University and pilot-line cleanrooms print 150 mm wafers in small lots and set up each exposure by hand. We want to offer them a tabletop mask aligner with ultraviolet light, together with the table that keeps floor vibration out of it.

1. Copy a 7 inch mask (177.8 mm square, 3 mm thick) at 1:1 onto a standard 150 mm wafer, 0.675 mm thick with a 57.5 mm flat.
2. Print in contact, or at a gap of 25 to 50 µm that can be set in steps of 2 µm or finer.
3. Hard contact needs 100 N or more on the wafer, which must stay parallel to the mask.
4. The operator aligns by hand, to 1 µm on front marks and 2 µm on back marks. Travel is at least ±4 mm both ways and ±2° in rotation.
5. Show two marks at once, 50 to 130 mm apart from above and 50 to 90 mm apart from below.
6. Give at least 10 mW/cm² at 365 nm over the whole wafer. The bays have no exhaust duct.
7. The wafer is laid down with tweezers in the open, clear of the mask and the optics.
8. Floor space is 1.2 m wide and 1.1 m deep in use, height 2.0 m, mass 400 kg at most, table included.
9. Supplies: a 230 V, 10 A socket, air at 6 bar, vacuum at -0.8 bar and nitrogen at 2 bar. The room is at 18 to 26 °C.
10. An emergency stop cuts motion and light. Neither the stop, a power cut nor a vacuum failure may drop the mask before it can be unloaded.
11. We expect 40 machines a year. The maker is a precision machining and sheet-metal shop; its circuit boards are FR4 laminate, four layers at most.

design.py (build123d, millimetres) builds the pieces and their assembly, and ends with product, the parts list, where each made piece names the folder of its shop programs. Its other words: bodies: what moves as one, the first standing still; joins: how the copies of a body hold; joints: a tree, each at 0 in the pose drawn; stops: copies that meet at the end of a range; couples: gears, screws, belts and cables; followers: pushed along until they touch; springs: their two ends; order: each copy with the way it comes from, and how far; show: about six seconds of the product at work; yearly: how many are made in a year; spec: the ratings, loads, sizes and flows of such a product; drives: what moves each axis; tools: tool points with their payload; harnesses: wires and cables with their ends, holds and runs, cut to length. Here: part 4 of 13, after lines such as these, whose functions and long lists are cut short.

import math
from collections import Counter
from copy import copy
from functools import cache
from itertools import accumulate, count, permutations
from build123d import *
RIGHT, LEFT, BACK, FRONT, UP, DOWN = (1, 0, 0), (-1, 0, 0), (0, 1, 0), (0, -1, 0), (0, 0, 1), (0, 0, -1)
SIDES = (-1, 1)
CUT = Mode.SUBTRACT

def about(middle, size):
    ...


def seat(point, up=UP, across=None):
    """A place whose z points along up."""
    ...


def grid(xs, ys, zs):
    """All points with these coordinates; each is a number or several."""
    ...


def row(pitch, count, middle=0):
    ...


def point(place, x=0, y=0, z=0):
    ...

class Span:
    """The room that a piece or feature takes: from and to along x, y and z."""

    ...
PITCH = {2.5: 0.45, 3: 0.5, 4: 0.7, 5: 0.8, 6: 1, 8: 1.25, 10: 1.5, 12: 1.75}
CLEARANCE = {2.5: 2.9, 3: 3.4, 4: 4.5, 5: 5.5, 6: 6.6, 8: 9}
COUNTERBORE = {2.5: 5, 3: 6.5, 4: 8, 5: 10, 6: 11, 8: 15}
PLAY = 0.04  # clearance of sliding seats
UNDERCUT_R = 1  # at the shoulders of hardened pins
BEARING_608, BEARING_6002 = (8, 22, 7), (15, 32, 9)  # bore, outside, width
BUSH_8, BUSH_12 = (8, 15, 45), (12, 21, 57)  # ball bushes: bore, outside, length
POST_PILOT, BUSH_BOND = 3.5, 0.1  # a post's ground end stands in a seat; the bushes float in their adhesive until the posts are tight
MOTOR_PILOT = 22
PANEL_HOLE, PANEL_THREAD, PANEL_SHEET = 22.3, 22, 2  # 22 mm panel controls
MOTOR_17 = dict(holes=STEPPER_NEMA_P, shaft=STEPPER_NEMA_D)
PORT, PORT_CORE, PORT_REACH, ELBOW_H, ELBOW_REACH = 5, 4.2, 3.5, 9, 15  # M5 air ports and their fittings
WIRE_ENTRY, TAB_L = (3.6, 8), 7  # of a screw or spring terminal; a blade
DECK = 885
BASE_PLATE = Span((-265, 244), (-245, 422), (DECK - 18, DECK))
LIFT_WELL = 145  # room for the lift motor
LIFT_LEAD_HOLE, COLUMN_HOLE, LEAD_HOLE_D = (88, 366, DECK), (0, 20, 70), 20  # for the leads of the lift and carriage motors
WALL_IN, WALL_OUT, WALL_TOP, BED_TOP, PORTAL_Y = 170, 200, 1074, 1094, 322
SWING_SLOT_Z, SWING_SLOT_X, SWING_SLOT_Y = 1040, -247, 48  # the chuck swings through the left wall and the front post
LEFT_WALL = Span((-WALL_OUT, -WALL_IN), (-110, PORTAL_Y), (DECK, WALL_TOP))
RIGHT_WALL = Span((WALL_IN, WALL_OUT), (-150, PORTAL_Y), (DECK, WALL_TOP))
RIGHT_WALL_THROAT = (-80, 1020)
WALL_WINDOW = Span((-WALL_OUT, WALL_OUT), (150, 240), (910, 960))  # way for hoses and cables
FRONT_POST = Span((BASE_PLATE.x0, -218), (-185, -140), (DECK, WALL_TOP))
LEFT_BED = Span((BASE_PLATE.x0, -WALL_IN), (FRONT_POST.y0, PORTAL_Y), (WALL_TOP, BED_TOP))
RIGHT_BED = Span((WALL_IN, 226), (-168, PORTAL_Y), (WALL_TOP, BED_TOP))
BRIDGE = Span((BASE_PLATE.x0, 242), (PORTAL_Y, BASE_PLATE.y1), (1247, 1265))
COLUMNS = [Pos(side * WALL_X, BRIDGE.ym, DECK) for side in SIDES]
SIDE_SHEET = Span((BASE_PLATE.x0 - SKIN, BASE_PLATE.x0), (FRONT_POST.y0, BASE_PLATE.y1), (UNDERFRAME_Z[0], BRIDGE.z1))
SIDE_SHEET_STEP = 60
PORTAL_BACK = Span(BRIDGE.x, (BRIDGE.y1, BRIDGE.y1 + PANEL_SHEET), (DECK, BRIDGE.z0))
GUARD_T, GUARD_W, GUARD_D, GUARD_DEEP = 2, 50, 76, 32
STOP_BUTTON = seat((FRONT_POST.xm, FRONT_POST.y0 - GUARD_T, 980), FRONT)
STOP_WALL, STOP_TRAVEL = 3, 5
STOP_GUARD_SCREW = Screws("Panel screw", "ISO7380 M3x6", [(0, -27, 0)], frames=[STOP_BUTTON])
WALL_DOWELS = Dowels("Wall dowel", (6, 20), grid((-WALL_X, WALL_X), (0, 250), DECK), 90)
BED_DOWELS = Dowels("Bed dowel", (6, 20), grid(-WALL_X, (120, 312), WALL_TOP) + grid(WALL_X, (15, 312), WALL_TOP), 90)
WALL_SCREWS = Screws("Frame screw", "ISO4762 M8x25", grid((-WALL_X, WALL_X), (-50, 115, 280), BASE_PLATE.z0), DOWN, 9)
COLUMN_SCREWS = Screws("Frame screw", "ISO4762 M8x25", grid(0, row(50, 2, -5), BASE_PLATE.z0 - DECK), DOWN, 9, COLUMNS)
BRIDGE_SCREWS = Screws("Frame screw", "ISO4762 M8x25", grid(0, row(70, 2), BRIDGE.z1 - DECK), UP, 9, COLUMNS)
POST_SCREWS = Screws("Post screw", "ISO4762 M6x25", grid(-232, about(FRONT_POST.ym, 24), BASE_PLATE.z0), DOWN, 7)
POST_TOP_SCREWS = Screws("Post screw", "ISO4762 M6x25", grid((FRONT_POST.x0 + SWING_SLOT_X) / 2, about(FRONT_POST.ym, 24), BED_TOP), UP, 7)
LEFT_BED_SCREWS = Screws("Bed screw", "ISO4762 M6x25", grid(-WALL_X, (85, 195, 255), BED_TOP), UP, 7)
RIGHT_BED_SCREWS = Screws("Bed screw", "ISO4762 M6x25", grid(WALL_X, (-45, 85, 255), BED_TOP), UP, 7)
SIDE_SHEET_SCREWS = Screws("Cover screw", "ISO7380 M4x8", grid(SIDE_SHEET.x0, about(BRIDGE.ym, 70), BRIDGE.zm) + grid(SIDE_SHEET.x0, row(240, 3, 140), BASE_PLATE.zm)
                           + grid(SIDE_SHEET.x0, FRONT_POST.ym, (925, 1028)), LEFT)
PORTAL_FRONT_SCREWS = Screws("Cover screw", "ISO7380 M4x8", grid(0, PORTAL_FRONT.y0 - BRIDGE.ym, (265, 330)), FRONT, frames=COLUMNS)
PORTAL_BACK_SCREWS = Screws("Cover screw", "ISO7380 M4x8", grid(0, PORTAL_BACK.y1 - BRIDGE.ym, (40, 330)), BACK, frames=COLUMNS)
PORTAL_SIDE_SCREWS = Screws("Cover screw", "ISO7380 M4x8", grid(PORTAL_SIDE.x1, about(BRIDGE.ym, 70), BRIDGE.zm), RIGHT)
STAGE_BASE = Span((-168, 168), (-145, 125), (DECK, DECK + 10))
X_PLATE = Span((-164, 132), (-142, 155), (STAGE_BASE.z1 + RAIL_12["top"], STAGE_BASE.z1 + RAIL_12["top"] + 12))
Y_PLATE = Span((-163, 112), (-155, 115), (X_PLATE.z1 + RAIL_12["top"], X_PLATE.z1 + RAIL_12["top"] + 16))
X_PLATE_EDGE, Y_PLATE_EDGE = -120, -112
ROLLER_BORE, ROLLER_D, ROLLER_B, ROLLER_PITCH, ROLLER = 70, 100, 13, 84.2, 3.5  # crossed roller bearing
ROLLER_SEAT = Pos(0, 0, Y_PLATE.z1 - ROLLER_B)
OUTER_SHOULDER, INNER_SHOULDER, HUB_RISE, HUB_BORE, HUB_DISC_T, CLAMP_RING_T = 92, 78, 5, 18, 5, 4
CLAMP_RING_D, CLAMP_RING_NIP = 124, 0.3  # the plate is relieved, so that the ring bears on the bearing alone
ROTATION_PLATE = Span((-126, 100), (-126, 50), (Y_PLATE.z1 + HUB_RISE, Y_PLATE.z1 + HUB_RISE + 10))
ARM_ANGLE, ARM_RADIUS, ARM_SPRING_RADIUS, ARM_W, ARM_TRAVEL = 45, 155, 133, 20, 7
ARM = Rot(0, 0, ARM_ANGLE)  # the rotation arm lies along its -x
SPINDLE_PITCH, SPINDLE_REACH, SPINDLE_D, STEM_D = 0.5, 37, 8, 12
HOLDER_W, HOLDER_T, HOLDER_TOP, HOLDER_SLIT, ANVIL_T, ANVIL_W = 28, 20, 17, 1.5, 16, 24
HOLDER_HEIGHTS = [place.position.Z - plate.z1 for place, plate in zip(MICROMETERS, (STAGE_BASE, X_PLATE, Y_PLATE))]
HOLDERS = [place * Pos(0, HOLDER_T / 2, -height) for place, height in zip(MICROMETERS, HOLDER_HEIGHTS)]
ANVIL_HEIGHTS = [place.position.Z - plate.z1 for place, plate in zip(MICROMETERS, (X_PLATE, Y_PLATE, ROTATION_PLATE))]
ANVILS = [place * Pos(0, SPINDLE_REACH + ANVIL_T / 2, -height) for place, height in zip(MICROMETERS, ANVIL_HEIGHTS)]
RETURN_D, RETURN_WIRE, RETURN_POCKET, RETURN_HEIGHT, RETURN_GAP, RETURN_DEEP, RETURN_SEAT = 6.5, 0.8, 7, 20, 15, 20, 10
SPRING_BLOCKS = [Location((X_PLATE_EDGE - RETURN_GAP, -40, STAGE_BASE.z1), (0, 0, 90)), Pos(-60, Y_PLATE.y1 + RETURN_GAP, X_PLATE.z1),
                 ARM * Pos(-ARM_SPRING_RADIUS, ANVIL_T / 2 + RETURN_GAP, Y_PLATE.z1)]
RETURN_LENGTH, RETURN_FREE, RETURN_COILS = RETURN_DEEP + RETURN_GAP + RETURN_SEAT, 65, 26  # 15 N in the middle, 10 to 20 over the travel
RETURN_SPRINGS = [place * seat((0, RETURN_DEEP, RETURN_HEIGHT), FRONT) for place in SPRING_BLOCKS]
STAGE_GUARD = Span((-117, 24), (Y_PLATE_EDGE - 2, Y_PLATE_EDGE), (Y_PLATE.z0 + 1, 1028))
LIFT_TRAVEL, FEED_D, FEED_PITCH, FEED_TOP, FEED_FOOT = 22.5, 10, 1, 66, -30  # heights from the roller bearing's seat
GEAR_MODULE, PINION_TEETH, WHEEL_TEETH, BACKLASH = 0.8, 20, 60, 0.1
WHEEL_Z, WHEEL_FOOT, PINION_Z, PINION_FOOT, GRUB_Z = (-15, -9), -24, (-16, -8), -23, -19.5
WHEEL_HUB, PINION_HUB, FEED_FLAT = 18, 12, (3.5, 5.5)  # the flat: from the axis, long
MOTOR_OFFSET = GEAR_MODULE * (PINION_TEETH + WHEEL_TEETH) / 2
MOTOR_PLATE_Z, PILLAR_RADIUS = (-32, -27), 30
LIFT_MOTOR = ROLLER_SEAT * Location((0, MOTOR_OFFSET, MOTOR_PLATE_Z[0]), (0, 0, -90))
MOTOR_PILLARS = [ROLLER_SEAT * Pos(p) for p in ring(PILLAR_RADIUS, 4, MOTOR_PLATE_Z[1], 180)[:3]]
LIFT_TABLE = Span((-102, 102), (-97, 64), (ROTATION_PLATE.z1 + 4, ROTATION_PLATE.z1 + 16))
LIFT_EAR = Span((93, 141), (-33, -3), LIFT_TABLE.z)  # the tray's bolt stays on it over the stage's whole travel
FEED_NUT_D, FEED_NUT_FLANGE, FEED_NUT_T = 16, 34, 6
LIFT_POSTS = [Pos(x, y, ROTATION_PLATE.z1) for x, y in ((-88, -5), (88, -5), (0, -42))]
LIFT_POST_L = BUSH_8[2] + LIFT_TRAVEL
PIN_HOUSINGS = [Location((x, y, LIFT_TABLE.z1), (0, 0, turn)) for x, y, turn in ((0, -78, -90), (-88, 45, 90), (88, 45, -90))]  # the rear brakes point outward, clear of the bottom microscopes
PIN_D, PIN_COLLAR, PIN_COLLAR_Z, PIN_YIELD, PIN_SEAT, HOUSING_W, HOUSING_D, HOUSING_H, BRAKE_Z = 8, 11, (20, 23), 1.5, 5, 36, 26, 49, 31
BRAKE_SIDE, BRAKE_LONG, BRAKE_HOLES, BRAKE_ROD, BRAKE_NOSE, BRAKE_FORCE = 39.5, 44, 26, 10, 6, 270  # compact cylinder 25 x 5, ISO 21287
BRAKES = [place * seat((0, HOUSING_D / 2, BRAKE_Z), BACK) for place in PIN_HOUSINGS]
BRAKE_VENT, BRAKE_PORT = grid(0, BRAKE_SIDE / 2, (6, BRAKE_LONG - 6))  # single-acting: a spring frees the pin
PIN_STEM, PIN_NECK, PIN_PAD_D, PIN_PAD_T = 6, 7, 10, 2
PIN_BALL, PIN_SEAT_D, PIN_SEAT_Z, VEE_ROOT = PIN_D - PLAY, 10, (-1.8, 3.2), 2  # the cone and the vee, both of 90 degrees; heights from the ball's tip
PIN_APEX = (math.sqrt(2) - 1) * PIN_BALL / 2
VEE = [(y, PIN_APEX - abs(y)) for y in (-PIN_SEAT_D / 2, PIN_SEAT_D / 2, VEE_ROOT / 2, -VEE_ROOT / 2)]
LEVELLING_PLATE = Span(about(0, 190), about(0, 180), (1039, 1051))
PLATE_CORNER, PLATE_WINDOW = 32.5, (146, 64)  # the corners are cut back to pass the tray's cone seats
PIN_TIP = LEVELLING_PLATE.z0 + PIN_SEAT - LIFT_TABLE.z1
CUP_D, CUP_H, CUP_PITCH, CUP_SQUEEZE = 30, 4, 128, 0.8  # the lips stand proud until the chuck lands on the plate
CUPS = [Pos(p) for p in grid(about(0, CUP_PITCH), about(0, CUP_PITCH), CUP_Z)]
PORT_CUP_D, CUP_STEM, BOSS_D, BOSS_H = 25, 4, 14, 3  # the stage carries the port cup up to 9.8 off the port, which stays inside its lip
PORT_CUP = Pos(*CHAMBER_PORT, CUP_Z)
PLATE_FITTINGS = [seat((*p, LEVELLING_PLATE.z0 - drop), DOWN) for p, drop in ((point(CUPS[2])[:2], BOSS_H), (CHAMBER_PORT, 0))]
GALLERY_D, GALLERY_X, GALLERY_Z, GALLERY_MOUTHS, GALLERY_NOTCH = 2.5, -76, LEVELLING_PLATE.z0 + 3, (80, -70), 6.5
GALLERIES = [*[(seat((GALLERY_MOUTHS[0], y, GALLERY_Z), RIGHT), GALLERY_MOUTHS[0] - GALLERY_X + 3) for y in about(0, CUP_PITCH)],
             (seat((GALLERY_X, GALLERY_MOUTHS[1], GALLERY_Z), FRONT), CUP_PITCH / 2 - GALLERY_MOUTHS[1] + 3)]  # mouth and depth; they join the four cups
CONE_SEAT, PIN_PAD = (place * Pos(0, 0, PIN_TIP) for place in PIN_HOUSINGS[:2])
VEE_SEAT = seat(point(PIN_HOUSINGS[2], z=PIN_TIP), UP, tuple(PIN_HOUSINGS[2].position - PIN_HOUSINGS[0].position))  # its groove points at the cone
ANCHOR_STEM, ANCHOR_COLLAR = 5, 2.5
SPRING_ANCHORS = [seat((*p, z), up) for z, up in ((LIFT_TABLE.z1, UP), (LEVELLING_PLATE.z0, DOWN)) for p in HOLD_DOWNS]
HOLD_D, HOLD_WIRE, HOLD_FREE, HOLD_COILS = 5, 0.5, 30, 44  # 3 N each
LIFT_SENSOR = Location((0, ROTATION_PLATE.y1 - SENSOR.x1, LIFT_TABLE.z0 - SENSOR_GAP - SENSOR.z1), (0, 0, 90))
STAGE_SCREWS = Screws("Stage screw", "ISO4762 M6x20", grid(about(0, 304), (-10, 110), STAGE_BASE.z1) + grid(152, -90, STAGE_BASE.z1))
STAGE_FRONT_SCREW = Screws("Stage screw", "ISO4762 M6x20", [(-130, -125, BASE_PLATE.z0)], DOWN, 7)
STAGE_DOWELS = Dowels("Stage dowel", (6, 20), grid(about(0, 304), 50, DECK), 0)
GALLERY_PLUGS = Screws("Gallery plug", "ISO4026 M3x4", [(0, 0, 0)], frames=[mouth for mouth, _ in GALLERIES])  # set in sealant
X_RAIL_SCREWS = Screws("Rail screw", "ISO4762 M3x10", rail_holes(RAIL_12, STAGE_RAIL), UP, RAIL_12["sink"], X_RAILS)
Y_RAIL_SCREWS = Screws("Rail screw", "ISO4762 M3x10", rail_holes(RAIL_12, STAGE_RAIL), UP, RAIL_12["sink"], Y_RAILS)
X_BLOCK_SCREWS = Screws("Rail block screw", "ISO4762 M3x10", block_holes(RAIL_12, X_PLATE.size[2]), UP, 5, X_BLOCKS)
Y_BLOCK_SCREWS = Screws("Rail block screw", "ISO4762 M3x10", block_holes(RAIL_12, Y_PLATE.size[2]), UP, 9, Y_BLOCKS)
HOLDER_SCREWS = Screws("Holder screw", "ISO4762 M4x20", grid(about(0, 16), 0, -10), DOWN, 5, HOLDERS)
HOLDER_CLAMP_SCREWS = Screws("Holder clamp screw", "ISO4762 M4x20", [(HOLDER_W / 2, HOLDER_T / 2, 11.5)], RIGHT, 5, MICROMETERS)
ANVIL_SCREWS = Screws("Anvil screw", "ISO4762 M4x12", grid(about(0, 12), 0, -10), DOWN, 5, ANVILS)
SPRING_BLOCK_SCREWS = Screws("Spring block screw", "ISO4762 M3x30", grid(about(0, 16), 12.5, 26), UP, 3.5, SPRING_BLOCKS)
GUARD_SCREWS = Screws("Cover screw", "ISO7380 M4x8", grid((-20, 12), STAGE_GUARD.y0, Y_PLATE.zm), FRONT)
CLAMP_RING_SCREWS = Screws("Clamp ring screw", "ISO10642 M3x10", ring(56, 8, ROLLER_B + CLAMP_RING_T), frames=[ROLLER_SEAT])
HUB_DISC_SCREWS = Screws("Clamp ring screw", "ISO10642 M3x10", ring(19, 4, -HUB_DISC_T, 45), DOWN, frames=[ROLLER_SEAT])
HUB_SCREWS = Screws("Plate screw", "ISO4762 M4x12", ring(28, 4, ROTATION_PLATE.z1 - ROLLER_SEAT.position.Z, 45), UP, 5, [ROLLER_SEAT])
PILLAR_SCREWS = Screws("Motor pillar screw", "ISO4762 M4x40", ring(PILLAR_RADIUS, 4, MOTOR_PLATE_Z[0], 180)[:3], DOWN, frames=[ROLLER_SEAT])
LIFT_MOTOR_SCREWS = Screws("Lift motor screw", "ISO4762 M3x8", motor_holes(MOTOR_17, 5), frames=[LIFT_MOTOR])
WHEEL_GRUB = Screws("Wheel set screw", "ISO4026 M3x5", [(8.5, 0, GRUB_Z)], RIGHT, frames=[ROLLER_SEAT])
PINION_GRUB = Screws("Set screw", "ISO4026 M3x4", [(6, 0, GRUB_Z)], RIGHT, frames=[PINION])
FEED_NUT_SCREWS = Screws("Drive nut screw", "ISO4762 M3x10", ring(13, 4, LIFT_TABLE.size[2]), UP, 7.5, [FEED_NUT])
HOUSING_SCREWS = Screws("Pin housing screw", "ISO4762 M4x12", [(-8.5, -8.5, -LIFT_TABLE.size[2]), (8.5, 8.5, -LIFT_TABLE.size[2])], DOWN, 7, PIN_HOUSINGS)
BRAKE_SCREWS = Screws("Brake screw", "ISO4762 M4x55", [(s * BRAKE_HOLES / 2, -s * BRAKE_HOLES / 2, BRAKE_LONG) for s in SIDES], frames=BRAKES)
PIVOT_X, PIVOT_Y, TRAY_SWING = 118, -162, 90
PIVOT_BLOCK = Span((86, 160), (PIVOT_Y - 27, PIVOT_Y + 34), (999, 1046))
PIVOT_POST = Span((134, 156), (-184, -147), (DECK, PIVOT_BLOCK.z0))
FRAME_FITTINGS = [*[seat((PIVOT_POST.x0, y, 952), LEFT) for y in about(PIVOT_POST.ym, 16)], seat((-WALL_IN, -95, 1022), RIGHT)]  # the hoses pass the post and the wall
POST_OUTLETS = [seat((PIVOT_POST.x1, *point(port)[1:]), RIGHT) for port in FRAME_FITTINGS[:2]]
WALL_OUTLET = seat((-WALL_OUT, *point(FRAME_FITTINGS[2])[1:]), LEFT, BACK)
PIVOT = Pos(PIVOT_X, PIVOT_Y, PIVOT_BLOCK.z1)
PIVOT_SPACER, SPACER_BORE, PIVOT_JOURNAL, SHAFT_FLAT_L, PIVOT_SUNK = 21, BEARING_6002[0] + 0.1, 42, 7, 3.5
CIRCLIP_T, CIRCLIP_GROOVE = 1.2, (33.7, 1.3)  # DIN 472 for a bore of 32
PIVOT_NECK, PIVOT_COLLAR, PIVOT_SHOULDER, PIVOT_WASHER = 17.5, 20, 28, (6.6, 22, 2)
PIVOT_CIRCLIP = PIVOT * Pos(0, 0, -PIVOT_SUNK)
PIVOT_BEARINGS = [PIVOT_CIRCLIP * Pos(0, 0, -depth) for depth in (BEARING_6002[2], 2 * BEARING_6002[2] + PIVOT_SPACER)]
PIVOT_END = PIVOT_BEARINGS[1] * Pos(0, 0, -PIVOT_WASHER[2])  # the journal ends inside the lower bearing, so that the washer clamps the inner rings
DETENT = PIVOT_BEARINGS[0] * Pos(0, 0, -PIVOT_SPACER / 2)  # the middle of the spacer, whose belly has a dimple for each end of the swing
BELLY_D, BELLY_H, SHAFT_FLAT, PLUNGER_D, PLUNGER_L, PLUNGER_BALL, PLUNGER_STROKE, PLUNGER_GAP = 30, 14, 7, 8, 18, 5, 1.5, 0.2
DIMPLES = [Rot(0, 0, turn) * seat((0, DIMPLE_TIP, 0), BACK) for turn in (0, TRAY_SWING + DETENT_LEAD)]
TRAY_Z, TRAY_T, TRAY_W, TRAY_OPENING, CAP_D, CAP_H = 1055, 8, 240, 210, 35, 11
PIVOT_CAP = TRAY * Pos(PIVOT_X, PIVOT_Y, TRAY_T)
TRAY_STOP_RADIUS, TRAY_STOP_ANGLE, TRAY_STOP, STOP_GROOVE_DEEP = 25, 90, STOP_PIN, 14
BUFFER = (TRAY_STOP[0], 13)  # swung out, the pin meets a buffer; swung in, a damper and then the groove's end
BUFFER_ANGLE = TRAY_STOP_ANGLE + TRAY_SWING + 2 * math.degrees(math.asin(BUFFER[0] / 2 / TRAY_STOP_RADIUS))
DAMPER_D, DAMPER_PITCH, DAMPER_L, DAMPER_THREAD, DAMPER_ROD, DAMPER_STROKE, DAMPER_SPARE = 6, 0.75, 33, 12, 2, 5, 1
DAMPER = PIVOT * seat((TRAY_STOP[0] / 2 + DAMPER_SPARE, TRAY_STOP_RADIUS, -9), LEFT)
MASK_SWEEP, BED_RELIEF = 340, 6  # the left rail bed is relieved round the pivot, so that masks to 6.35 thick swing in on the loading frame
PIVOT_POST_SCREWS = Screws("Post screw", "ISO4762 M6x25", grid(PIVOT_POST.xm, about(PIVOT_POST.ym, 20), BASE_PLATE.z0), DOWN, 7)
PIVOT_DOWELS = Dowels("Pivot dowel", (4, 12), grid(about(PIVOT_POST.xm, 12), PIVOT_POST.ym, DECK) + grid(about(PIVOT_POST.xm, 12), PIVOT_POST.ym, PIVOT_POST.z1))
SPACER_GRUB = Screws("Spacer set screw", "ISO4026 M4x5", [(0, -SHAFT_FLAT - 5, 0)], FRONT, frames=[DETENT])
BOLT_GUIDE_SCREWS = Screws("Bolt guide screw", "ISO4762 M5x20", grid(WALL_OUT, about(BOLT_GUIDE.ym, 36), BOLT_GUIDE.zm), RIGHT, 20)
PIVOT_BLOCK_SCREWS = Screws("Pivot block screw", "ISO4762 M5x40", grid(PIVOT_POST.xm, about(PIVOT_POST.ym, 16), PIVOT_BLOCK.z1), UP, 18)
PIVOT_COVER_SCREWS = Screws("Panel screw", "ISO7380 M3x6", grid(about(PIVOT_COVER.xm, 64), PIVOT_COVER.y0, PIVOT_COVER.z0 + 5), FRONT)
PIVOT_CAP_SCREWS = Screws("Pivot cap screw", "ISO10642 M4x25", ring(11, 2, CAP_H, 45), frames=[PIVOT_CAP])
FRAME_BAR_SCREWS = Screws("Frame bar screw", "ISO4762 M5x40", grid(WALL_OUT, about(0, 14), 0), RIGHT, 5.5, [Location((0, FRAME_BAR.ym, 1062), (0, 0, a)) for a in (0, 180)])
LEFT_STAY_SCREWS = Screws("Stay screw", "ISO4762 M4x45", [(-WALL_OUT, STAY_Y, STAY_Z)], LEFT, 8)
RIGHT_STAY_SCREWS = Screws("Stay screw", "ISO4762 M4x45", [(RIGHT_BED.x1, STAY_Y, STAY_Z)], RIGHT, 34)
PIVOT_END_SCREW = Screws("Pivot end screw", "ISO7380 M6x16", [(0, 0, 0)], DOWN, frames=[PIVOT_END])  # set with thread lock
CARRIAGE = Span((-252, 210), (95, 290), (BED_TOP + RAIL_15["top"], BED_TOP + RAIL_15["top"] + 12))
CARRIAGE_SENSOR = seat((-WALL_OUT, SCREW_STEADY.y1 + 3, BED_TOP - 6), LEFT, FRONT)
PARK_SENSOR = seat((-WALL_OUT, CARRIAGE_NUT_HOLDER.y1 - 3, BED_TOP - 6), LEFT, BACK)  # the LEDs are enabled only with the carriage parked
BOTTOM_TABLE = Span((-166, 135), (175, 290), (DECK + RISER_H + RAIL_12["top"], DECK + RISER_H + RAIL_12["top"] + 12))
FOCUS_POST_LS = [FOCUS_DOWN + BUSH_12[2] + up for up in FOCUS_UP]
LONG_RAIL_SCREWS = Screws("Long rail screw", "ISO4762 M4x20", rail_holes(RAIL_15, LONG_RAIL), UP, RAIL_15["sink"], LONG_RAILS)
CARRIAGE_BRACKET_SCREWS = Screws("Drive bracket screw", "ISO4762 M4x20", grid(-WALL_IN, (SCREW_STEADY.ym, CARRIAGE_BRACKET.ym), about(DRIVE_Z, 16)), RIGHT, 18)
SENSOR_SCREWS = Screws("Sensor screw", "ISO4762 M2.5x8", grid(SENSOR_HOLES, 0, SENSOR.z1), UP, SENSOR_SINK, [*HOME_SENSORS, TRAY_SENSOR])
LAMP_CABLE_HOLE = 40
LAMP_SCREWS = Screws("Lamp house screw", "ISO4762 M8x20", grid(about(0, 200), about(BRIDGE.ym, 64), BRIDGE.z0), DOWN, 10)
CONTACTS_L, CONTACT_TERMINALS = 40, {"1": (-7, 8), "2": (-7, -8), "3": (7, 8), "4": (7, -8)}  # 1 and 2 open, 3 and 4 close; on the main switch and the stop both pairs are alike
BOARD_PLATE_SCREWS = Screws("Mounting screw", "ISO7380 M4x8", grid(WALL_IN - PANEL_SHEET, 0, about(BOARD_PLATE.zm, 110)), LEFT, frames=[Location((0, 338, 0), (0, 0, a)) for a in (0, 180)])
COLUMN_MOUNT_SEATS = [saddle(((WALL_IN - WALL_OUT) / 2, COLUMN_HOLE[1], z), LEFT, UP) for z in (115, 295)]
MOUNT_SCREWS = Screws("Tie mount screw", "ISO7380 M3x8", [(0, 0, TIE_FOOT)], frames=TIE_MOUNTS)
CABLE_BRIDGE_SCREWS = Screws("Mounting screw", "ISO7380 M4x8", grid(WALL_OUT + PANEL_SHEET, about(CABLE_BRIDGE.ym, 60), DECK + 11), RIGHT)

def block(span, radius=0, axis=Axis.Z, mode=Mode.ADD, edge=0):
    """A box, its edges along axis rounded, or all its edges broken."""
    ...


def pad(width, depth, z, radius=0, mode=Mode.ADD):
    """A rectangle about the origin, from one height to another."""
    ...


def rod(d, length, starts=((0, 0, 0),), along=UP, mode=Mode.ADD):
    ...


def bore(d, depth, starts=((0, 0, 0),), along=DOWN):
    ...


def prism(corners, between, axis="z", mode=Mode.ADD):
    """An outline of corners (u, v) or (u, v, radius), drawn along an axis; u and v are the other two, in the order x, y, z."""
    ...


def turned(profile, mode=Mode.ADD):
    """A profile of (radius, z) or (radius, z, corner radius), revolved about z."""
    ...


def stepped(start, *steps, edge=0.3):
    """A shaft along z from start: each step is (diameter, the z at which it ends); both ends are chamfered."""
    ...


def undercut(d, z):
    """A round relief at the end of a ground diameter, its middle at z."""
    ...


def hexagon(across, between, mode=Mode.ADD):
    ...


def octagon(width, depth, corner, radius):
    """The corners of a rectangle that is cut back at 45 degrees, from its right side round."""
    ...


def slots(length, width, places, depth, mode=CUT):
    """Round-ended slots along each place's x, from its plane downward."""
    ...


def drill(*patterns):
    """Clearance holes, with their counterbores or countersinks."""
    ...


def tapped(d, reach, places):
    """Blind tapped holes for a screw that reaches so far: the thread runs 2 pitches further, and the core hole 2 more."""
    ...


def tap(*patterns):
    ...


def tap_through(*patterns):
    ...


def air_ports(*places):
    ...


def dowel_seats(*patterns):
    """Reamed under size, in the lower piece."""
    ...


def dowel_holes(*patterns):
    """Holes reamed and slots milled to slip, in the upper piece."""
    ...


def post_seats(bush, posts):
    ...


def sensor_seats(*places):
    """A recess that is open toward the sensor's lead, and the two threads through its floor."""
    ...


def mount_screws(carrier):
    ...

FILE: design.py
def make_left_wall():
    w = LEFT_WALL
    with BuildPart(w.datum) as wall:
        prism([(w.y0, w.z0), (w.y1, w.z0), (w.y1, w.z1), (SWING_SLOT_Y, w.z1), (SWING_SLOT_Y, SWING_SLOT_Z, 9), (w.y0, SWING_SLOT_Z)], w.x, "x")
        block(WALL_WINDOW, 12, Axis.X, CUT)
        bore(PORT_CORE, w.size[0], [point(FRAME_FITTINGS[2])], LEFT)
        air_ports(FRAME_FITTINGS[2], WALL_OUTLET)
        drill(FRAME_BAR_SCREWS, CARRIAGE_BRACKET_SCREWS)
        dowel_holes(WALL_DOWELS)
        dowel_seats(BED_DOWELS)
        tap(WALL_SCREWS, LEFT_BED_SCREWS, mount_screws("Left wall"))
    return wall.part


def make_right_wall():
    w, (throat_y, throat_z) = RIGHT_WALL, RIGHT_WALL_THROAT
    with BuildPart(w.datum) as wall:
        prism([(throat_y, w.z0), (w.y1, w.z0), (w.y1, w.z1), (w.y0, w.z1), (w.y0, w.z1 - 6), (throat_y, throat_z, 20)], w.x, "x")
        block(WALL_WINDOW, 12, Axis.X, CUT)
        drill(FRAME_BAR_SCREWS, BOLT_GUIDE_SCREWS)
        dowel_holes(WALL_DOWELS)
        dowel_seats(BED_DOWELS)
        tap(WALL_SCREWS, RIGHT_BED_SCREWS, CABLE_BRIDGE_SCREWS, mount_screws("Right wall"))
    return wall.part


def make_front_post():
    p = FRONT_POST
    with BuildPart(p.datum) as post:
        prism([(p.x0, p.z0), (p.x1, p.z0), (p.x1, SWING_SLOT_Z), (SWING_SLOT_X, SWING_SLOT_Z, 10.5), (SWING_SLOT_X, p.z1), (p.x0, p.z1)], p.y, "y")
        with Locations(STOP_BUTTON):
            pad(37, 60, (-60, -GUARD_T - STOP_WALL), 8.5, CUT)
            bore(22.5, 10)
        tap(POST_SCREWS, POST_TOP_SCREWS, SIDE_SHEET_SCREWS)
        tap_through(STOP_GUARD_SCREW)
    return post.part


def make_left_rail_bed():
    b = LEFT_BED
    with BuildPart(b.datum) as bed:
        prism([(b.x0, b.y0), (b.x1, b.y0, 3), (b.x1, b.y1), (-WALL_OUT, b.y1), (-WALL_OUT, LEFT_WALL.y0, 9), (b.x0, LEFT_WALL.y0)], b.z)
        bore(2 * MASK_SWEEP, BED_RELIEF, [(PIVOT_X, PIVOT_Y, b.z0)], UP)
        drill(LEFT_BED_SCREWS, POST_TOP_SCREWS, LEFT_STAY_SCREWS)
        dowel_holes(BED_DOWELS)
        tap(LONG_RAIL_SCREWS, SENSOR_SCREWS.within(CARRIAGE_SENSOR, PARK_SENSOR))
    return bed.part


def make_right_rail_bed():
    b = RIGHT_BED
    with BuildPart(b.datum) as bed:
        prism([(b.x0, b.y0, 3), (b.x1, b.y0, 8), (b.x1, b.y1), (b.x0, b.y1)], b.z)
        drill(RIGHT_BED_SCREWS, RIGHT_STAY_SCREWS)
        dowel_holes(BED_DOWELS)
        tap(LONG_RAIL_SCREWS)
    return bed.part


def make_column():
    with BuildPart() as column:
        pad(WALL_OUT - WALL_IN, BRIDGE.size[1], (0, BRIDGE.z0 - DECK))
        tap(COLUMN_SCREWS.within(), BRIDGE_SCREWS.within(), PORTAL_FRONT_SCREWS.within(), PORTAL_BACK_SCREWS.within(), MOUNT_SCREWS.within(*COLUMN_MOUNT_SEATS))
        tap(BOARD_PLATE_SCREWS.within(*[place.inverse() * frame for place, frame in zip(COLUMNS[::-1], BOARD_PLATE_SCREWS.frames)]))
        with Locations(seat(COLUMN_HOLE, RIGHT)):
            Cylinder(LEAD_HOLE_D / 2, WALL_OUT - WALL_IN, mode=CUT)
    return column.part


def make_bridge():
    with BuildPart(BRIDGE.datum) as bridge:
        block(BRIDGE)
        bore(LAMP_CABLE_HOLE, BRIDGE.size[2], [(0, BRIDGE.ym, BRIDGE.z1)])
        drill(BRIDGE_SCREWS, LAMP_SCREWS)
        tap(SIDE_SHEET_SCREWS, PORTAL_SIDE_SCREWS)
    return bridge.part


def make_side_sheet():
    s = SIDE_SHEET
    with BuildPart(s.datum) as sheet:
        prism([(s.y0, BASE_PLATE.z0), (PORTAL_Y, BASE_PLATE.z0), (PORTAL_Y, s.z0), (s.y1, s.z0), (s.y1, s.z1), (PORTAL_Y, s.z1), (PORTAL_Y, BRIDGE.z0),
               (SIDE_SHEET_STEP, BRIDGE.z0, 6), (SIDE_SHEET_STEP, BED_TOP, 6), (s.y0, BED_TOP)], s.x, "x")
        drill(SIDE_SHEET_SCREWS)
    return sheet.part


def make_flat_cover(span, *patterns):
    with BuildPart(span.datum) as sheet:
        block(span)
        drill(*patterns)
    return sheet.part


def make_portal_back():
    with BuildPart(PORTAL_BACK.datum) as sheet:
        block(PORTAL_BACK)
        slots(120, 5, [seat((x, PORTAL_BACK.y1, z), BACK) for x in about(0, 150) for z in row(12, 5, 960)], PANEL_SHEET)
        drill(PORTAL_BACK_SCREWS)
    return sheet.part


def make_stop_guard():
    """A yellow shroud, scooped at both sides for the palm."""
    with BuildPart() as guard:
        with BuildSketch(Plane.XY.offset(-GUARD_T)) as outline:
            Circle(GUARD_D / 2)
            Rectangle(GUARD_W, GUARD_D, mode=Mode.INTERSECT)
            fillet(outline.vertices().filter_by(lambda v: abs(v.X) > GUARD_W / 2 - 0.1), 8)
        extrude(amount=GUARD_DEEP)
        with BuildSketch():
            offset(outline.sketch_local, -3)
        extrude(amount=GUARD_DEEP, mode=CUT)
        bore(70, GUARD_W, [(-GUARD_W / 2, 0, GUARD_DEEP + 24)], RIGHT)
        bore(PANEL_HOLE, GUARD_T)
        drill(STOP_GUARD_SCREW.within())
    return guard.part


def make_stop_button_body():
    with BuildPart() as body:
        stepped(-16, (PANEL_THREAD, 0), (29.5, 11))
        bore(16.1, 16, [(0, 0, 11)])
    return body.part


def make_stop_button_head():
    with BuildPart() as head:
        turned([(0, 0), (8, 0), (8, 20), (20, 20), (20, 34, 3), (12, 39, 3), (0, 39)])
    return head.part


def make_contact_block(panel=PANEL_SHEET, terminals=CONTACT_TERMINALS):
    """The fixing ring and contacts behind a 22 mm control."""
    back = -panel - CONTACTS_L
    with BuildPart() as contacts:
        rod(28, 6, [(0, 0, -panel)], DOWN)
        pad(26, 38, (back, -panel - 6), 2)
        bore(PANEL_THREAD, 17)
        bore(*WIRE_ENTRY, [(x, y, back) for x, y in terminals.values()], UP)
        for side in SIDES:  # the clamping screws
            bore(5, 3, [(x, side * 19, back + 5) for x, y in terminals.values() if y * side > 0], (0, -side, 0))
    return contacts.part


# ---------------------------------------------------------------- Alignment stage
def sunk_from_below(*patterns):
    """Counterbores that open to the underside of a plate of any thickness."""
    drill(*patterns)
    for pattern in patterns:
        with Locations(*pattern.places()):
            bore(COUNTERBORE[pattern.d], 20, along=UP)


def spring_pocket(spring):
    with Locations(spring):
        bore(RETURN_POCKET, RETURN_LENGTH, along=UP)


def make_stage_base():
    with BuildPart(STAGE_BASE.datum) as plate:
        block(STAGE_BASE, 1)
        bore(LIFT_WELL, STAGE_BASE.size[2], [(0, 0, STAGE_BASE.z1)])
        drill(STAGE_SCREWS, HOLDER_SCREWS.within(HOLDERS[0]))
        dowel_holes(STAGE_DOWELS)
        tap_through(X_RAIL_SCREWS, STAGE_FRONT_SCREW, SPRING_BLOCK_SCREWS.within(SPRING_BLOCKS[0]))
    return plate.part


def make_x_plate():
    p = X_PLATE
    with BuildPart(p.datum) as plate:
        prism([(p.x0, p.y0, 2), (p.x1, p.y0), (p.x1, p.y1, 8), (X_PLATE_EDGE, p.y1, 8), (X_PLATE_EDGE, -112, 6), (p.x0, -112, 2)], p.z)
        bore(LIFT_WELL - 5, p.size[2], [(0, 0, p.z1)])
        spring_pocket(RETURN_SPRINGS[0])
        drill(X_BLOCK_SCREWS)
        sunk_from_below(HOLDER_SCREWS.within(HOLDERS[1]), ANVIL_SCREWS.within(ANVILS[0]))
        tap_through(Y_RAIL_SCREWS, SPRING_BLOCK_SCREWS.within(SPRING_BLOCKS[1]))
    return plate.part


def make_y_plate():
    p, edge = Y_PLATE, Y_PLATE_EDGE
    with BuildPart(p.datum) as plate:
        prism([(p.x1, edge, 8), (p.x1, p.y1, 8), (edge, p.y1, 8), (edge, -30, 8), (p.x0, -70, 8), (p.x0, -103, 2), (-125, -103, 6), (-125, -125, 8),
               (-95, p.y0, 8), (-75, p.y0, 8), (-32, edge, 8)], p.z)
        bore(ROLLER_D, ROLLER_B, [(0, 0, p.z1)])
        bore(OUTER_SHOULDER, p.size[2], [(0, 0, p.z1)])
        bore(CLAMP_RING_D + 1, CLAMP_RING_NIP, [(0, 0, p.z1)])
        spring_pocket(RETURN_SPRINGS[1])
        drill(Y_BLOCK_SCREWS)
        sunk_from_below(HOLDER_SCREWS.within(HOLDERS[2]), ANVIL_SCREWS.within(ANVILS[1]))
        tap(CLAMP_RING_SCREWS, GUARD_SCREWS, SPRING_BLOCK_SCREWS.within(SPRING_BLOCKS[2]), mount_screws("Y plate"))
    return plate.part


def make_stage_guard():
    g = STAGE_GUARD
    with BuildPart(g.datum) as sheet:
        prism([(-28, g.z0, 3), (g.x1, g.z0, 3), (g.x1, g.z1, 5), (g.x0, g.z1, 5), (g.x0, 990, 5), (-28, 990, 5)], g.y, "y")
        drill(GUARD_SCREWS)
    return sheet.part


def make_micrometer_holder(height):
    with BuildPart() as holder:
        pad(HOLDER_W, HOLDER_T, (0, height + HOLDER_TOP))
        chamfer(holder.edges().filter_by(Axis.Z), 1)
        bore(STEM_D, HOLDER_T, [(0, -HOLDER_T / 2, height)], BACK)
        pad(HOLDER_SLIT, HOLDER_T, (height, height + HOLDER_TOP), mode=CUT)
        clamp = HOLDER_CLAMP_SCREWS.within(Pos(0, -HOLDER_T / 2, height))
        tap_through(clamp)
        with Locations(*clamp.places()):
            bore(CLEARANCE[clamp.d], HOLDER_W / 2 - clamp.sink)
            bore(COUNTERBORE[clamp.d], clamp.sink, along=UP)
        tap(HOLDER_SCREWS.within())
    return holder.part


def make_x_holder():
    return make_micrometer_holder(HOLDER_HEIGHTS[0])


def make_y_holder():
    return make_micrometer_holder(HOLDER_HEIGHTS[1])


def make_rotation_holder():
    return make_micrometer_holder(HOLDER_HEIGHTS[2])


def make_micrometer_sleeve():
    with BuildPart() as sleeve:
        stepped(-HOLDER_T, (STEM_D, 0), (32, 42))
        bore(SPINDLE_D, 42, along=UP)
        bore(SPINDLE_D + PLAY, HOLDER_T + 10, [(0, 0, 10)])
        slots(7, 0.4, [seat((0, 16, z), BACK) for z in row(2.5, 6, 21)], 0.6)
    return sleeve.part


def make_micrometer_thimble():
    with BuildPart() as thimble:
        turned([(0, -SPINDLE_REACH), (SPINDLE_D / 2, -SPINDLE_REACH, 3.5), (SPINDLE_D / 2, 52), (16.1, 52), (16.1, 30), (16.6, 30), (18, 37), (18, 54), (21, 57), (21, 77),
                (19, 79), (6, 79), (6, 90), (5, 91), (0, 91)])
        slots(7, 0.4, [Rot(0, 0, 360 * k / 25) * seat((18.1, 0, 41), RIGHT, UP) for k in range(25)], 0.4)
    return thimble.part


def make_anvil(height, spring_offset=0):
    with BuildPart() as anvil:
        block(Span((-ANVIL_W / 2, ANVIL_W / 2 + spring_offset), about(0, ANVIL_T), (0, height + 8)))
        chamfer(anvil.edges().filter_by(Axis.Z), 1)
        if spring_offset:
            spring_pocket(ANVILS[2].inverse() * RETURN_SPRINGS[2])
        tap(ANVIL_SCREWS.within())
    return anvil.part


def make_x_anvil():
    return make_anvil(ANVIL_HEIGHTS[0])


def make_y_anvil():
    return make_anvil(ANVIL_HEIGHTS[1])


def make_rotation_anvil():
    return make_anvil(ANVIL_HEIGHTS[2], ARM_RADIUS - ARM_SPRING_RADIUS)


def make_spring_block():
    with BuildPart() as abutment:
        block(Span(about(0, 25), (0, 25), (0, 26)), 2)
        bore(RETURN_POCKET, RETURN_DEEP, [(0, 0, RETURN_HEIGHT)], BACK)
        drill(SPRING_BLOCK_SCREWS.within())
    return abutment.part


def make_roller_bearing_outer():
    p, h, c = ROLLER_PITCH / 2 + 0.25, ROLLER, ROLLER_B / 2
    with BuildPart() as race:
        turned([(p, 0), (ROLLER_D / 2, 0), (ROLLER_D / 2, ROLLER_B), (p, ROLLER_B), (p, c + h), (p + h, c), (p, c - h)])
    return race.part


def make_roller_bearing_inner():
    p, h, c = ROLLER_PITCH / 2, ROLLER, ROLLER_B / 2
    with BuildPart() as race:
        turned([(ROLLER_BORE / 2, 0), (p, 0), (p, c - h), (p + h, c), (p, c + h), (p, ROLLER_B), (ROLLER_BORE / 2, ROLLER_B)])
    return race.part


def make_bearing_clamp_ring():
    with BuildPart() as clamp:
        rod(CLAMP_RING_D, CLAMP_RING_T, [(0, 0, ROLLER_B)])
        bore(OUTER_SHOULDER, 20, along=UP)
        drill(CLAMP_RING_SCREWS.within())
    return clamp.part


def make_rotation_hub():
    with BuildPart() as hub:
        stepped(0.2, (ROLLER_BORE, ROLLER_B), (INNER_SHOULDER, ROLLER_B + HUB_RISE), edge=0.5)
        bore(BEARING_608[1], 2 * BEARING_608[2], along=UP)
        bore(HUB_BORE, 20, along=UP)
        tap(HUB_SCREWS.within(), HUB_DISC_SCREWS.within(), PILLAR_SCREWS.within())
    return hub.part


def make_hub_disc():
    with BuildPart() as disc:
        stepped(-HUB_DISC_T, (INNER_SHOULDER, 0))
        bore(HUB_BORE, HUB_DISC_T)
        drill(HUB_DISC_SCREWS.within(), PILLAR_SCREWS.within())
    return disc.part


def make_rotation_plate():
    p = ROTATION_PLATE
    tip = [point(ARM, -ARM_RADIUS - ANVIL_W / 2, y)[:2] for y in (ARM_W / 2, -ARM_W / 2)]
    flank = ARM_W / 2 / math.cos(math.radians(ARM_ANGLE))
    with BuildPart(p.datum) as plate:
        prism([(p.x1, -23, 8), (p.x1, 13, 8), (40, p.y1, 20), (-40, p.y1, 20), (-p.x1, 13, 8), (-p.x1, -23, 8), (-23 - flank, -23, 6), *tip,
               (flank - 56, -56, 8), (25, -56, 10)], p.z)
        bore(FEED_NUT_FLANGE + 2, p.size[2], [(0, 0, p.z1)])
        bore(6, p.size[2], [point(post) for post in LIFT_POSTS])
        post_seats(BUSH_8, LIFT_POSTS)
        sensor_seats(LIFT_SENSOR)
        drill(HUB_SCREWS, ANVIL_SCREWS.within(ANVILS[2]))
    return plate.part


# ---------------------------------------------------------------- Lift and levelling head
def gear_teeth(teeth, between, first):
    """Involute teeth of 20 degrees; first is the direction of one tooth."""
    pitch = GEAR_MODULE * teeth / 2
    base, root, tip = pitch * math.cos(math.radians(20)), pitch - 1.25 * GEAR_MODULE, pitch + GEAR_MODULE
    involute = lambda r: math.tan(math.acos(min(base / r, 1))) - math.acos(min(base / r, 1))
    half = lambda r: (math.pi * GEAR_MODULE / 2 - BACKLASH) / (2 * pitch) + involute(pitch) - involute(r)
    radii = [root + (tip - root) * k / 5 for k in range(6)]
    middles = [math.radians(first) + 2 * math.pi * k / teeth for k in range(teeth)]
    flanks = [[(r * math.cos(a + side * half(r)), r * math.sin(a + side * half(r))) for r in radii[::-side]] for a in middles for side in SIDES]
    with BuildPart() as gear:
        with BuildSketch(Plane.XY.offset(between[0])):
            with BuildLine():
                for flank, following in zip(flanks, flanks[1:] + flanks[:1]):
                    Spline(*flank)
                    Line(flank[-1], following[0])
            make_face()
        extrude(amount=between[1] - between[0])
    add(gear.part)


def make_lift_wheel():
    with BuildPart() as wheel:
        stepped(WHEEL_FOOT, (WHEEL_HUB, WHEEL_Z[0]), (12, 0))
        gear_teeth(WHEEL_TEETH, WHEEL_Z, 90)
        bore(BEARING_608[0], 30)
        bore(WHEEL_GRUB.d, WHEEL_HUB / 2, [(0, 0, GRUB_Z)], RIGHT)
    return wheel.part


def make_lift_pinion():
    with BuildPart() as pinion:
        stepped(PINION_FOOT, (PINION_HUB, PINION_Z[1]))
        gear_teeth(PINION_TEETH, PINION_Z, 180 / PINION_TEETH - 90)
        bore(MOTOR_17["shaft"], 30)
        bore(PINION_GRUB.d, PINION_HUB / 2, [(0, 0, GRUB_Z)], RIGHT)
    return pinion.part


def make_feed_screw():
    collar = 2 * BEARING_608[2]
    with BuildPart() as screw:
        stepped(FEED_FOOT, (BEARING_608[0], collar), (12, collar + 4), (8.5, collar + 7), (FEED_D, FEED_TOP), edge=0.7)
        block(Span((FEED_FLAT[0], FEED_D), about(0, FEED_D), about(GRUB_Z, FEED_FLAT[1])), mode=CUT)
    return screw.part


def make_feed_nut():
    with BuildPart() as nut:
        stepped(-FEED_NUT_T, (FEED_NUT_FLANGE, 0), (FEED_NUT_D - 0.2, LIFT_TABLE.size[2] - 1))
        bore(FEED_D, 30, [(0, 0, 15)])
        tap_through(FEED_NUT_SCREWS.within())
    return nut.part


def make_lift_motor_plate():
    with BuildPart() as plate:
        block(Span(about(0, 76), (-38, 55), MOTOR_PLATE_Z), 12)
        bore(20, 40)
        bore(MOTOR_PILOT + 0.1, 40, [(0, MOTOR_OFFSET, 0)])
        bore(PILLAR_SCREWS.d + 0.2, 40, [point(ROLLER_SEAT.inverse() * pillar) for pillar in MOTOR_PILLARS])  # close holes, as they set the gears' centres
        drill(LIFT_MOTOR_SCREWS.within(ROLLER_SEAT.inverse() * LIFT_MOTOR))
    return plate.part


def post_thread(d, plate):
    return -plate, -POST_PILOT - (1.5 if d < 10 else 2.5)


def make_guide_post(d, length, plate):
    """A hardened shoulder post; its head stops the ball bush."""
    with BuildPart() as post:
        stepped(-plate, (d - 2, post_thread(d, plate)[1]), (d - 4 + 0.5 * (d < 10), -POST_PILOT), (d, length), (d + 6, length + 5), edge=0.8)
        undercut(d, length - UNDERCUT_R)
        for side in SIDES:
            block(Span((side * (d + 2) / 2, side * d), about(0, 2 * d), (length + 1.5, length + 5)), mode=CUT)
    return post.part


def make_lift_post():
    return make_guide_post(BUSH_8[0], LIFT_POST_L, ROTATION_PLATE.size[2])


def make_top_focus_post():
    return make_guide_post(BUSH_12[0], FOCUS_POST_LS[0], CARRIAGE.size[2])


def make_bottom_focus_post():
    return make_guide_post(BUSH_12[0], FOCUS_POST_LS[1], BOTTOM_TABLE.size[2])


def make_lift_table():
    t, ear = LIFT_TABLE, LIFT_EAR
    with BuildPart(t.datum) as table:
        prism([(t.x1, t.y1, 3), (t.x0, t.y1, 3), (t.x0, -25, 10), (-20, t.y0, 10), (20, t.y0, 10),
               (ear.x0, ear.y0, 10), (ear.x1, ear.y0, 3), (ear.x1, ear.y1, 3), (t.x1, ear.y1, 10)], t.z)
        bore(FEED_NUT_D, t.size[2], [(0, 0, t.z1)])
        bore(BUSH_8[1] + BUSH_BOND, 20, [point(post) for post in LIFT_POSTS], UP)
        drill(FEED_NUT_SCREWS, HOUSING_SCREWS)
        tapped(3, ANCHOR_STEM, SPRING_ANCHORS[:3])
    return table.part


def make_pin_housing():
    with BuildPart() as housing:
        pad(HOUSING_W, HOUSING_D, (0, HOUSING_H), 1)
        bore(PIN_D, HOUSING_H, along=UP)
        bore(PIN_COLLAR + 0.5, PIN_COLLAR_Z[1], along=UP)
        bore(BRAKE_ROD + 0.5, HOUSING_D, [(0, 0, BRAKE_Z)], BACK)
        tap(HOUSING_SCREWS.within(), BRAKE_SCREWS.within(PIN_HOUSINGS[0].inverse() * BRAKES[0]))
    return housing.part


def make_levelling_pin():
    d = PIN_BALL
    with BuildPart() as pin:
        stepped(PIN_YIELD, (PIN_STEM, PIN_COLLAR_Z[0]), (PIN_COLLAR, PIN_COLLAR_Z[1]), (d, HOUSING_H + 4), edge=(d - PIN_NECK) / 2)
        fillet(pin.edges().filter_by_position(Axis.Z, *about(PIN_COLLAR_Z[0], 0.1)).sort_by(SortBy.LENGTH)[0], 0.8)
        undercut(d, PIN_COLLAR_Z[1] + UNDERCUT_R)
        extrude(pin.faces().sort_by(Axis.Z)[-1], PIN_TIP - d / 2 - HOUSING_H - 4)
        with Locations((0, 0, PIN_TIP - d / 2)):
            Sphere(d / 2)
    return pin.part

def make_brake_cylinder():
    with BuildPart() as body:
        pad(BRAKE_SIDE, BRAKE_SIDE, (0, BRAKE_LONG), 4)
        bore(4.2, BRAKE_LONG, grid(about(0, BRAKE_HOLES), about(0, BRAKE_HOLES), 0), UP)
        bore(BRAKE_ROD + 0.1, 28, along=UP)
        bore(PORT, 4.5, [BRAKE_VENT, BRAKE_PORT], FRONT)
    return body.part


def make_brake_rod():
    with BuildPart() as plunger:
        stepped(-BRAKE_NOSE, (BRAKE_ROD, 28))
    return plunger.part


def make_levelling_plate():
    """It lies on the three pins' balls without play: by a cone at the front, a flat at the left and a vee at the right."""
    p, (mouth_x, mouth_y) = LEVELLING_PLATE, GALLERY_MOUTHS
    notch = (p.z0, p.z0 + GALLERY_NOTCH)
    with BuildPart(p.datum) as plate:
        prism(octagon(*p.size[:2], PLATE_CORNER, 8), p.z)
        rod(BOSS_D, BOSS_H, [point(PLATE_FITTINGS[0])])
        pad(*PLATE_WINDOW, p.z, 10.5, CUT)
        for side in SIDES:  # square faces for the galleries' mouths
            block(Span((mouth_x, p.x1 + 5), (side * (CUP_PITCH / 2 - GALLERY_NOTCH), side * p.y1), notch), 3.5, mode=CUT)
        block(Span((p.x0, GALLERY_X + GALLERY_NOTCH), (p.y0, mouth_y), notch), 3.5, mode=CUT)
        bore(PIN_SEAT_D + BUSH_BOND, PIN_SEAT + PIN_SEAT_Z[1], [point(place, z=PIN_SEAT_Z[1]) for place in (CONE_SEAT, VEE_SEAT)])
        bore(PIN_PAD_D + BUSH_BOND, PIN_SEAT + PIN_PAD_T, [point(PIN_PAD, z=PIN_PAD_T)])
        bore(CUP_D + 1, CUP_H, [point(cup) for cup in CUPS], UP)
        bore(PORT_CUP_D + 1, CUP_H, [point(PORT_CUP)], UP)
        bore(PORT, p.size[2], [point(port) for port in PLATE_FITTINGS], UP)
        with Locations(*CUPS):
            bore(PORT, CUP_STEM + 1.5 * PITCH[PORT])
            bore(PORT_CORE, CUP_STEM + 4 * PITCH[PORT])
        for mouth, depth in GALLERIES:
            with Locations(mouth):
                bore(GALLERY_D, depth)
        tap(GALLERY_PLUGS)
        tapped(3, ANCHOR_STEM, SPRING_ANCHORS[3:])
    return plate.part


def make_seat_blank():
    with BuildPart() as blank:
        rod(PIN_SEAT_D, PIN_SEAT_Z[1] - PIN_SEAT_Z[0], [(0, 0, PIN_SEAT_Z[0])])
        chamfer(blank.edges().group_by(Axis.Z)[-1], 0.3)
    return blank.part


def make_cone_seat():
    low = PIN_SEAT_Z[0]
    with BuildPart() as insert:
        add(make_seat_blank())
        turned([(0, low), (PIN_APEX - low, low), (0, PIN_APEX)], CUT)
    return insert.part


def make_vee_seat():
    with BuildPart() as insert:
        add(make_seat_blank())
        prism(VEE, about(0, 2 * PIN_SEAT_D), "x", CUT)
    return insert.part


def make_pin_pad():
    with BuildPart() as disc:
        stepped(0, (PIN_PAD_D, PIN_PAD_T), edge=0.1)
    return disc.part


def make_spring_anchor():
    with BuildPart() as anchor:
        hexagon(5.5, (0, ANCHOR_COLLAR))
        stepped(-ANCHOR_STEM, (3, 0), (HOLD_D - 2 * HOLD_WIRE - 0.1, 8))
        bore(1.5, HOLD_D, [(-HOLD_D / 2, 0, 5.5)], RIGHT)  # for the spring's hook
    return anchor.part


def make_suction_cup(d):
    r, hub = d / 2, max(d / 5, 3.5)
    with BuildPart() as cup:
        turned([(1, -CUP_STEM), (PORT / 2, -CUP_STEM), (PORT / 2, 0), (hub, 0), (r, CUP_H - 0.6), (r, CUP_H), (r - 1, CUP_H), (hub - 1, 1.5), (1, 1.5)])
    return cup.part


# ---------------------------------------------------------------- Tray, chuck and mask frame
def make_pivot_post():
    with BuildPart(PIVOT_POST.datum) as post:
        block(PIVOT_POST, 2)
        bore(PORT_CORE, PIVOT_POST.size[0], [point(port) for port in FRAME_FITTINGS[:2]], RIGHT)
        air_ports(*FRAME_FITTINGS[:2], *POST_OUTLETS)
        dowel_holes(PIVOT_DOWELS)
        dowel_seats(PIVOT_DOWELS)
        tap(PIVOT_POST_SCREWS, PIVOT_BLOCK_SCREWS, mount_screws("Pivot post"))
    return post.part


def make_pivot_block():
    b = PIVOT_BLOCK
    with BuildPart(b.datum) as housing:
        block(b, 1)
        bore(PIVOT_SHOULDER, b.size[2], [point(PIVOT)])
        with BuildSketch(Plane(b.place.inverse() * PIVOT)):  # the stop pin's groove
            with BuildLine(mode=Mode.PRIVATE) as track:
                CenterArc((0, 0), TRAY_STOP_RADIUS, TRAY_STOP_ANGLE + 0.45, BUFFER_ANGLE - TRAY_STOP_ANGLE - 0.9)
            SlotArc(track.wire(), TRAY_STOP[0] + 0.4)
        extrude(amount=-STOP_GROOVE_DEEP, mode=CUT)
        bore(DAMPER_D, b.size[0], [point(DAMPER, z=DAMPER_STROKE)], RIGHT)
        bore(DAMPER_D + 2, b.size[0], [point(DAMPER, z=-DAMPER_THREAD)], RIGHT)
        bore(BEARING_6002[1], b.size[2], [point(PIVOT_BEARINGS[1])], UP)
        bore(*CIRCLIP_GROOVE, [point(PIVOT_CIRCLIP)], UP)
        bore(4.5, b.size[1] / 2, [point(DETENT)], FRONT)  # for the set screw and its key
        bore(PLUNGER_D, b.size[1], [point(DETENT)], BACK)
        dowel_holes(PIVOT_DOWELS)
        drill(PIVOT_BLOCK_SCREWS)
        tap(PIVOT_COVER_SCREWS)
    return housing.part


def make_pivot_circlip():
    with BuildPart() as circlip:
        rod(CIRCLIP_GROOVE[0], CIRCLIP_T)
        bore(28.4, CIRCLIP_T, [(0, 0.6, 0)], UP)
        lugs = grid(about(0, 9), 13.3, 0)
        rod(4.4, CIRCLIP_T, lugs)
        bore(2, CIRCLIP_T, lugs, UP)
        block(Span(about(0, 5), (0, CIRCLIP_GROOVE[0]), (0, CIRCLIP_T)), mode=CUT)
    return circlip.part


def make_pivot_shaft():
    flange = TRAY_Z - PIVOT_BLOCK.z1
    with BuildPart() as shaft:
        stepped(-PIVOT_JOURNAL, (BEARING_6002[0], -PIVOT_SUNK), (PIVOT_NECK, 1), (CAP_D, flange), (10 - PLAY, flange + TRAY_T - 1), edge=0.8)
        block(Span(about(0, 10), (-BEARING_6002[0], -SHAFT_FLAT), about(DETENT.position.Z - PIVOT_BLOCK.z1, SHAFT_FLAT_L)), mode=CUT)
        tap_through(PIVOT_CAP_SCREWS.within(PIVOT.inverse() * PIVOT_CAP))
        tap(PIVOT_END_SCREW.within(PIVOT.inverse() * PIVOT_END))
    return shaft.part


def make_pivot_spacer():
    with BuildPart() as spacer:
        stepped(-PIVOT_SPACER / 2, (PIVOT_COLLAR, -BELLY_H / 2), (BELLY_D, BELLY_H / 2), (PIVOT_COLLAR, PIVOT_SPACER / 2))
        fillet([spacer.edges().filter_by_position(Axis.Z, *about(z, 0.1)).sort_by(SortBy.LENGTH)[0] for z in about(0, BELLY_H)], 0.8)
        bore(SPACER_BORE, PIVOT_SPACER, [(0, 0, PIVOT_SPACER / 2)])
        with Locations(*DIMPLES):
            turned([(0, 0), (3, 3), (0, 3)], CUT)
        bore(SPACER_GRUB.d, BELLY_D, along=FRONT)
    return spacer.part


def make_plunger_body():
    with BuildPart() as body:
        stepped(-PLUNGER_L, (PLUNGER_D, 0), edge=0.7)
        bore(PLUNGER_BALL + 0.1, 13, [(0, 0, -0.2)])
        bore(PLUNGER_BALL - 0.15, 0.2)
        hexagon(4, (-PLUNGER_L, 3 - PLUNGER_L), CUT)
    return body.part


def make_plunger_ball():
    with BuildPart() as ball:
        with Locations((0, 0, PLUNGER_STROKE - PLUNGER_BALL / 2)):
            Sphere(PLUNGER_BALL / 2)
    return ball.part


def make_damper_body():
    with BuildPart() as body:
        stepped(-DAMPER_L, (DAMPER_D, 0), edge=0.4)
        bore(DAMPER_ROD + 0.1, 3 * DAMPER_STROKE)
        hexagon(2.5, (-DAMPER_L, 2.5 - DAMPER_L), CUT)
    return body.part


def make_damper_rod():
    with BuildPart() as plunger:
        stepped(-2 * DAMPER_STROKE, (DAMPER_ROD, DAMPER_STROKE), edge=0.2)
    return plunger.part


def make_tray_buffer():
    with BuildPart() as plug:
        rod(*BUFFER)
    return plug.part
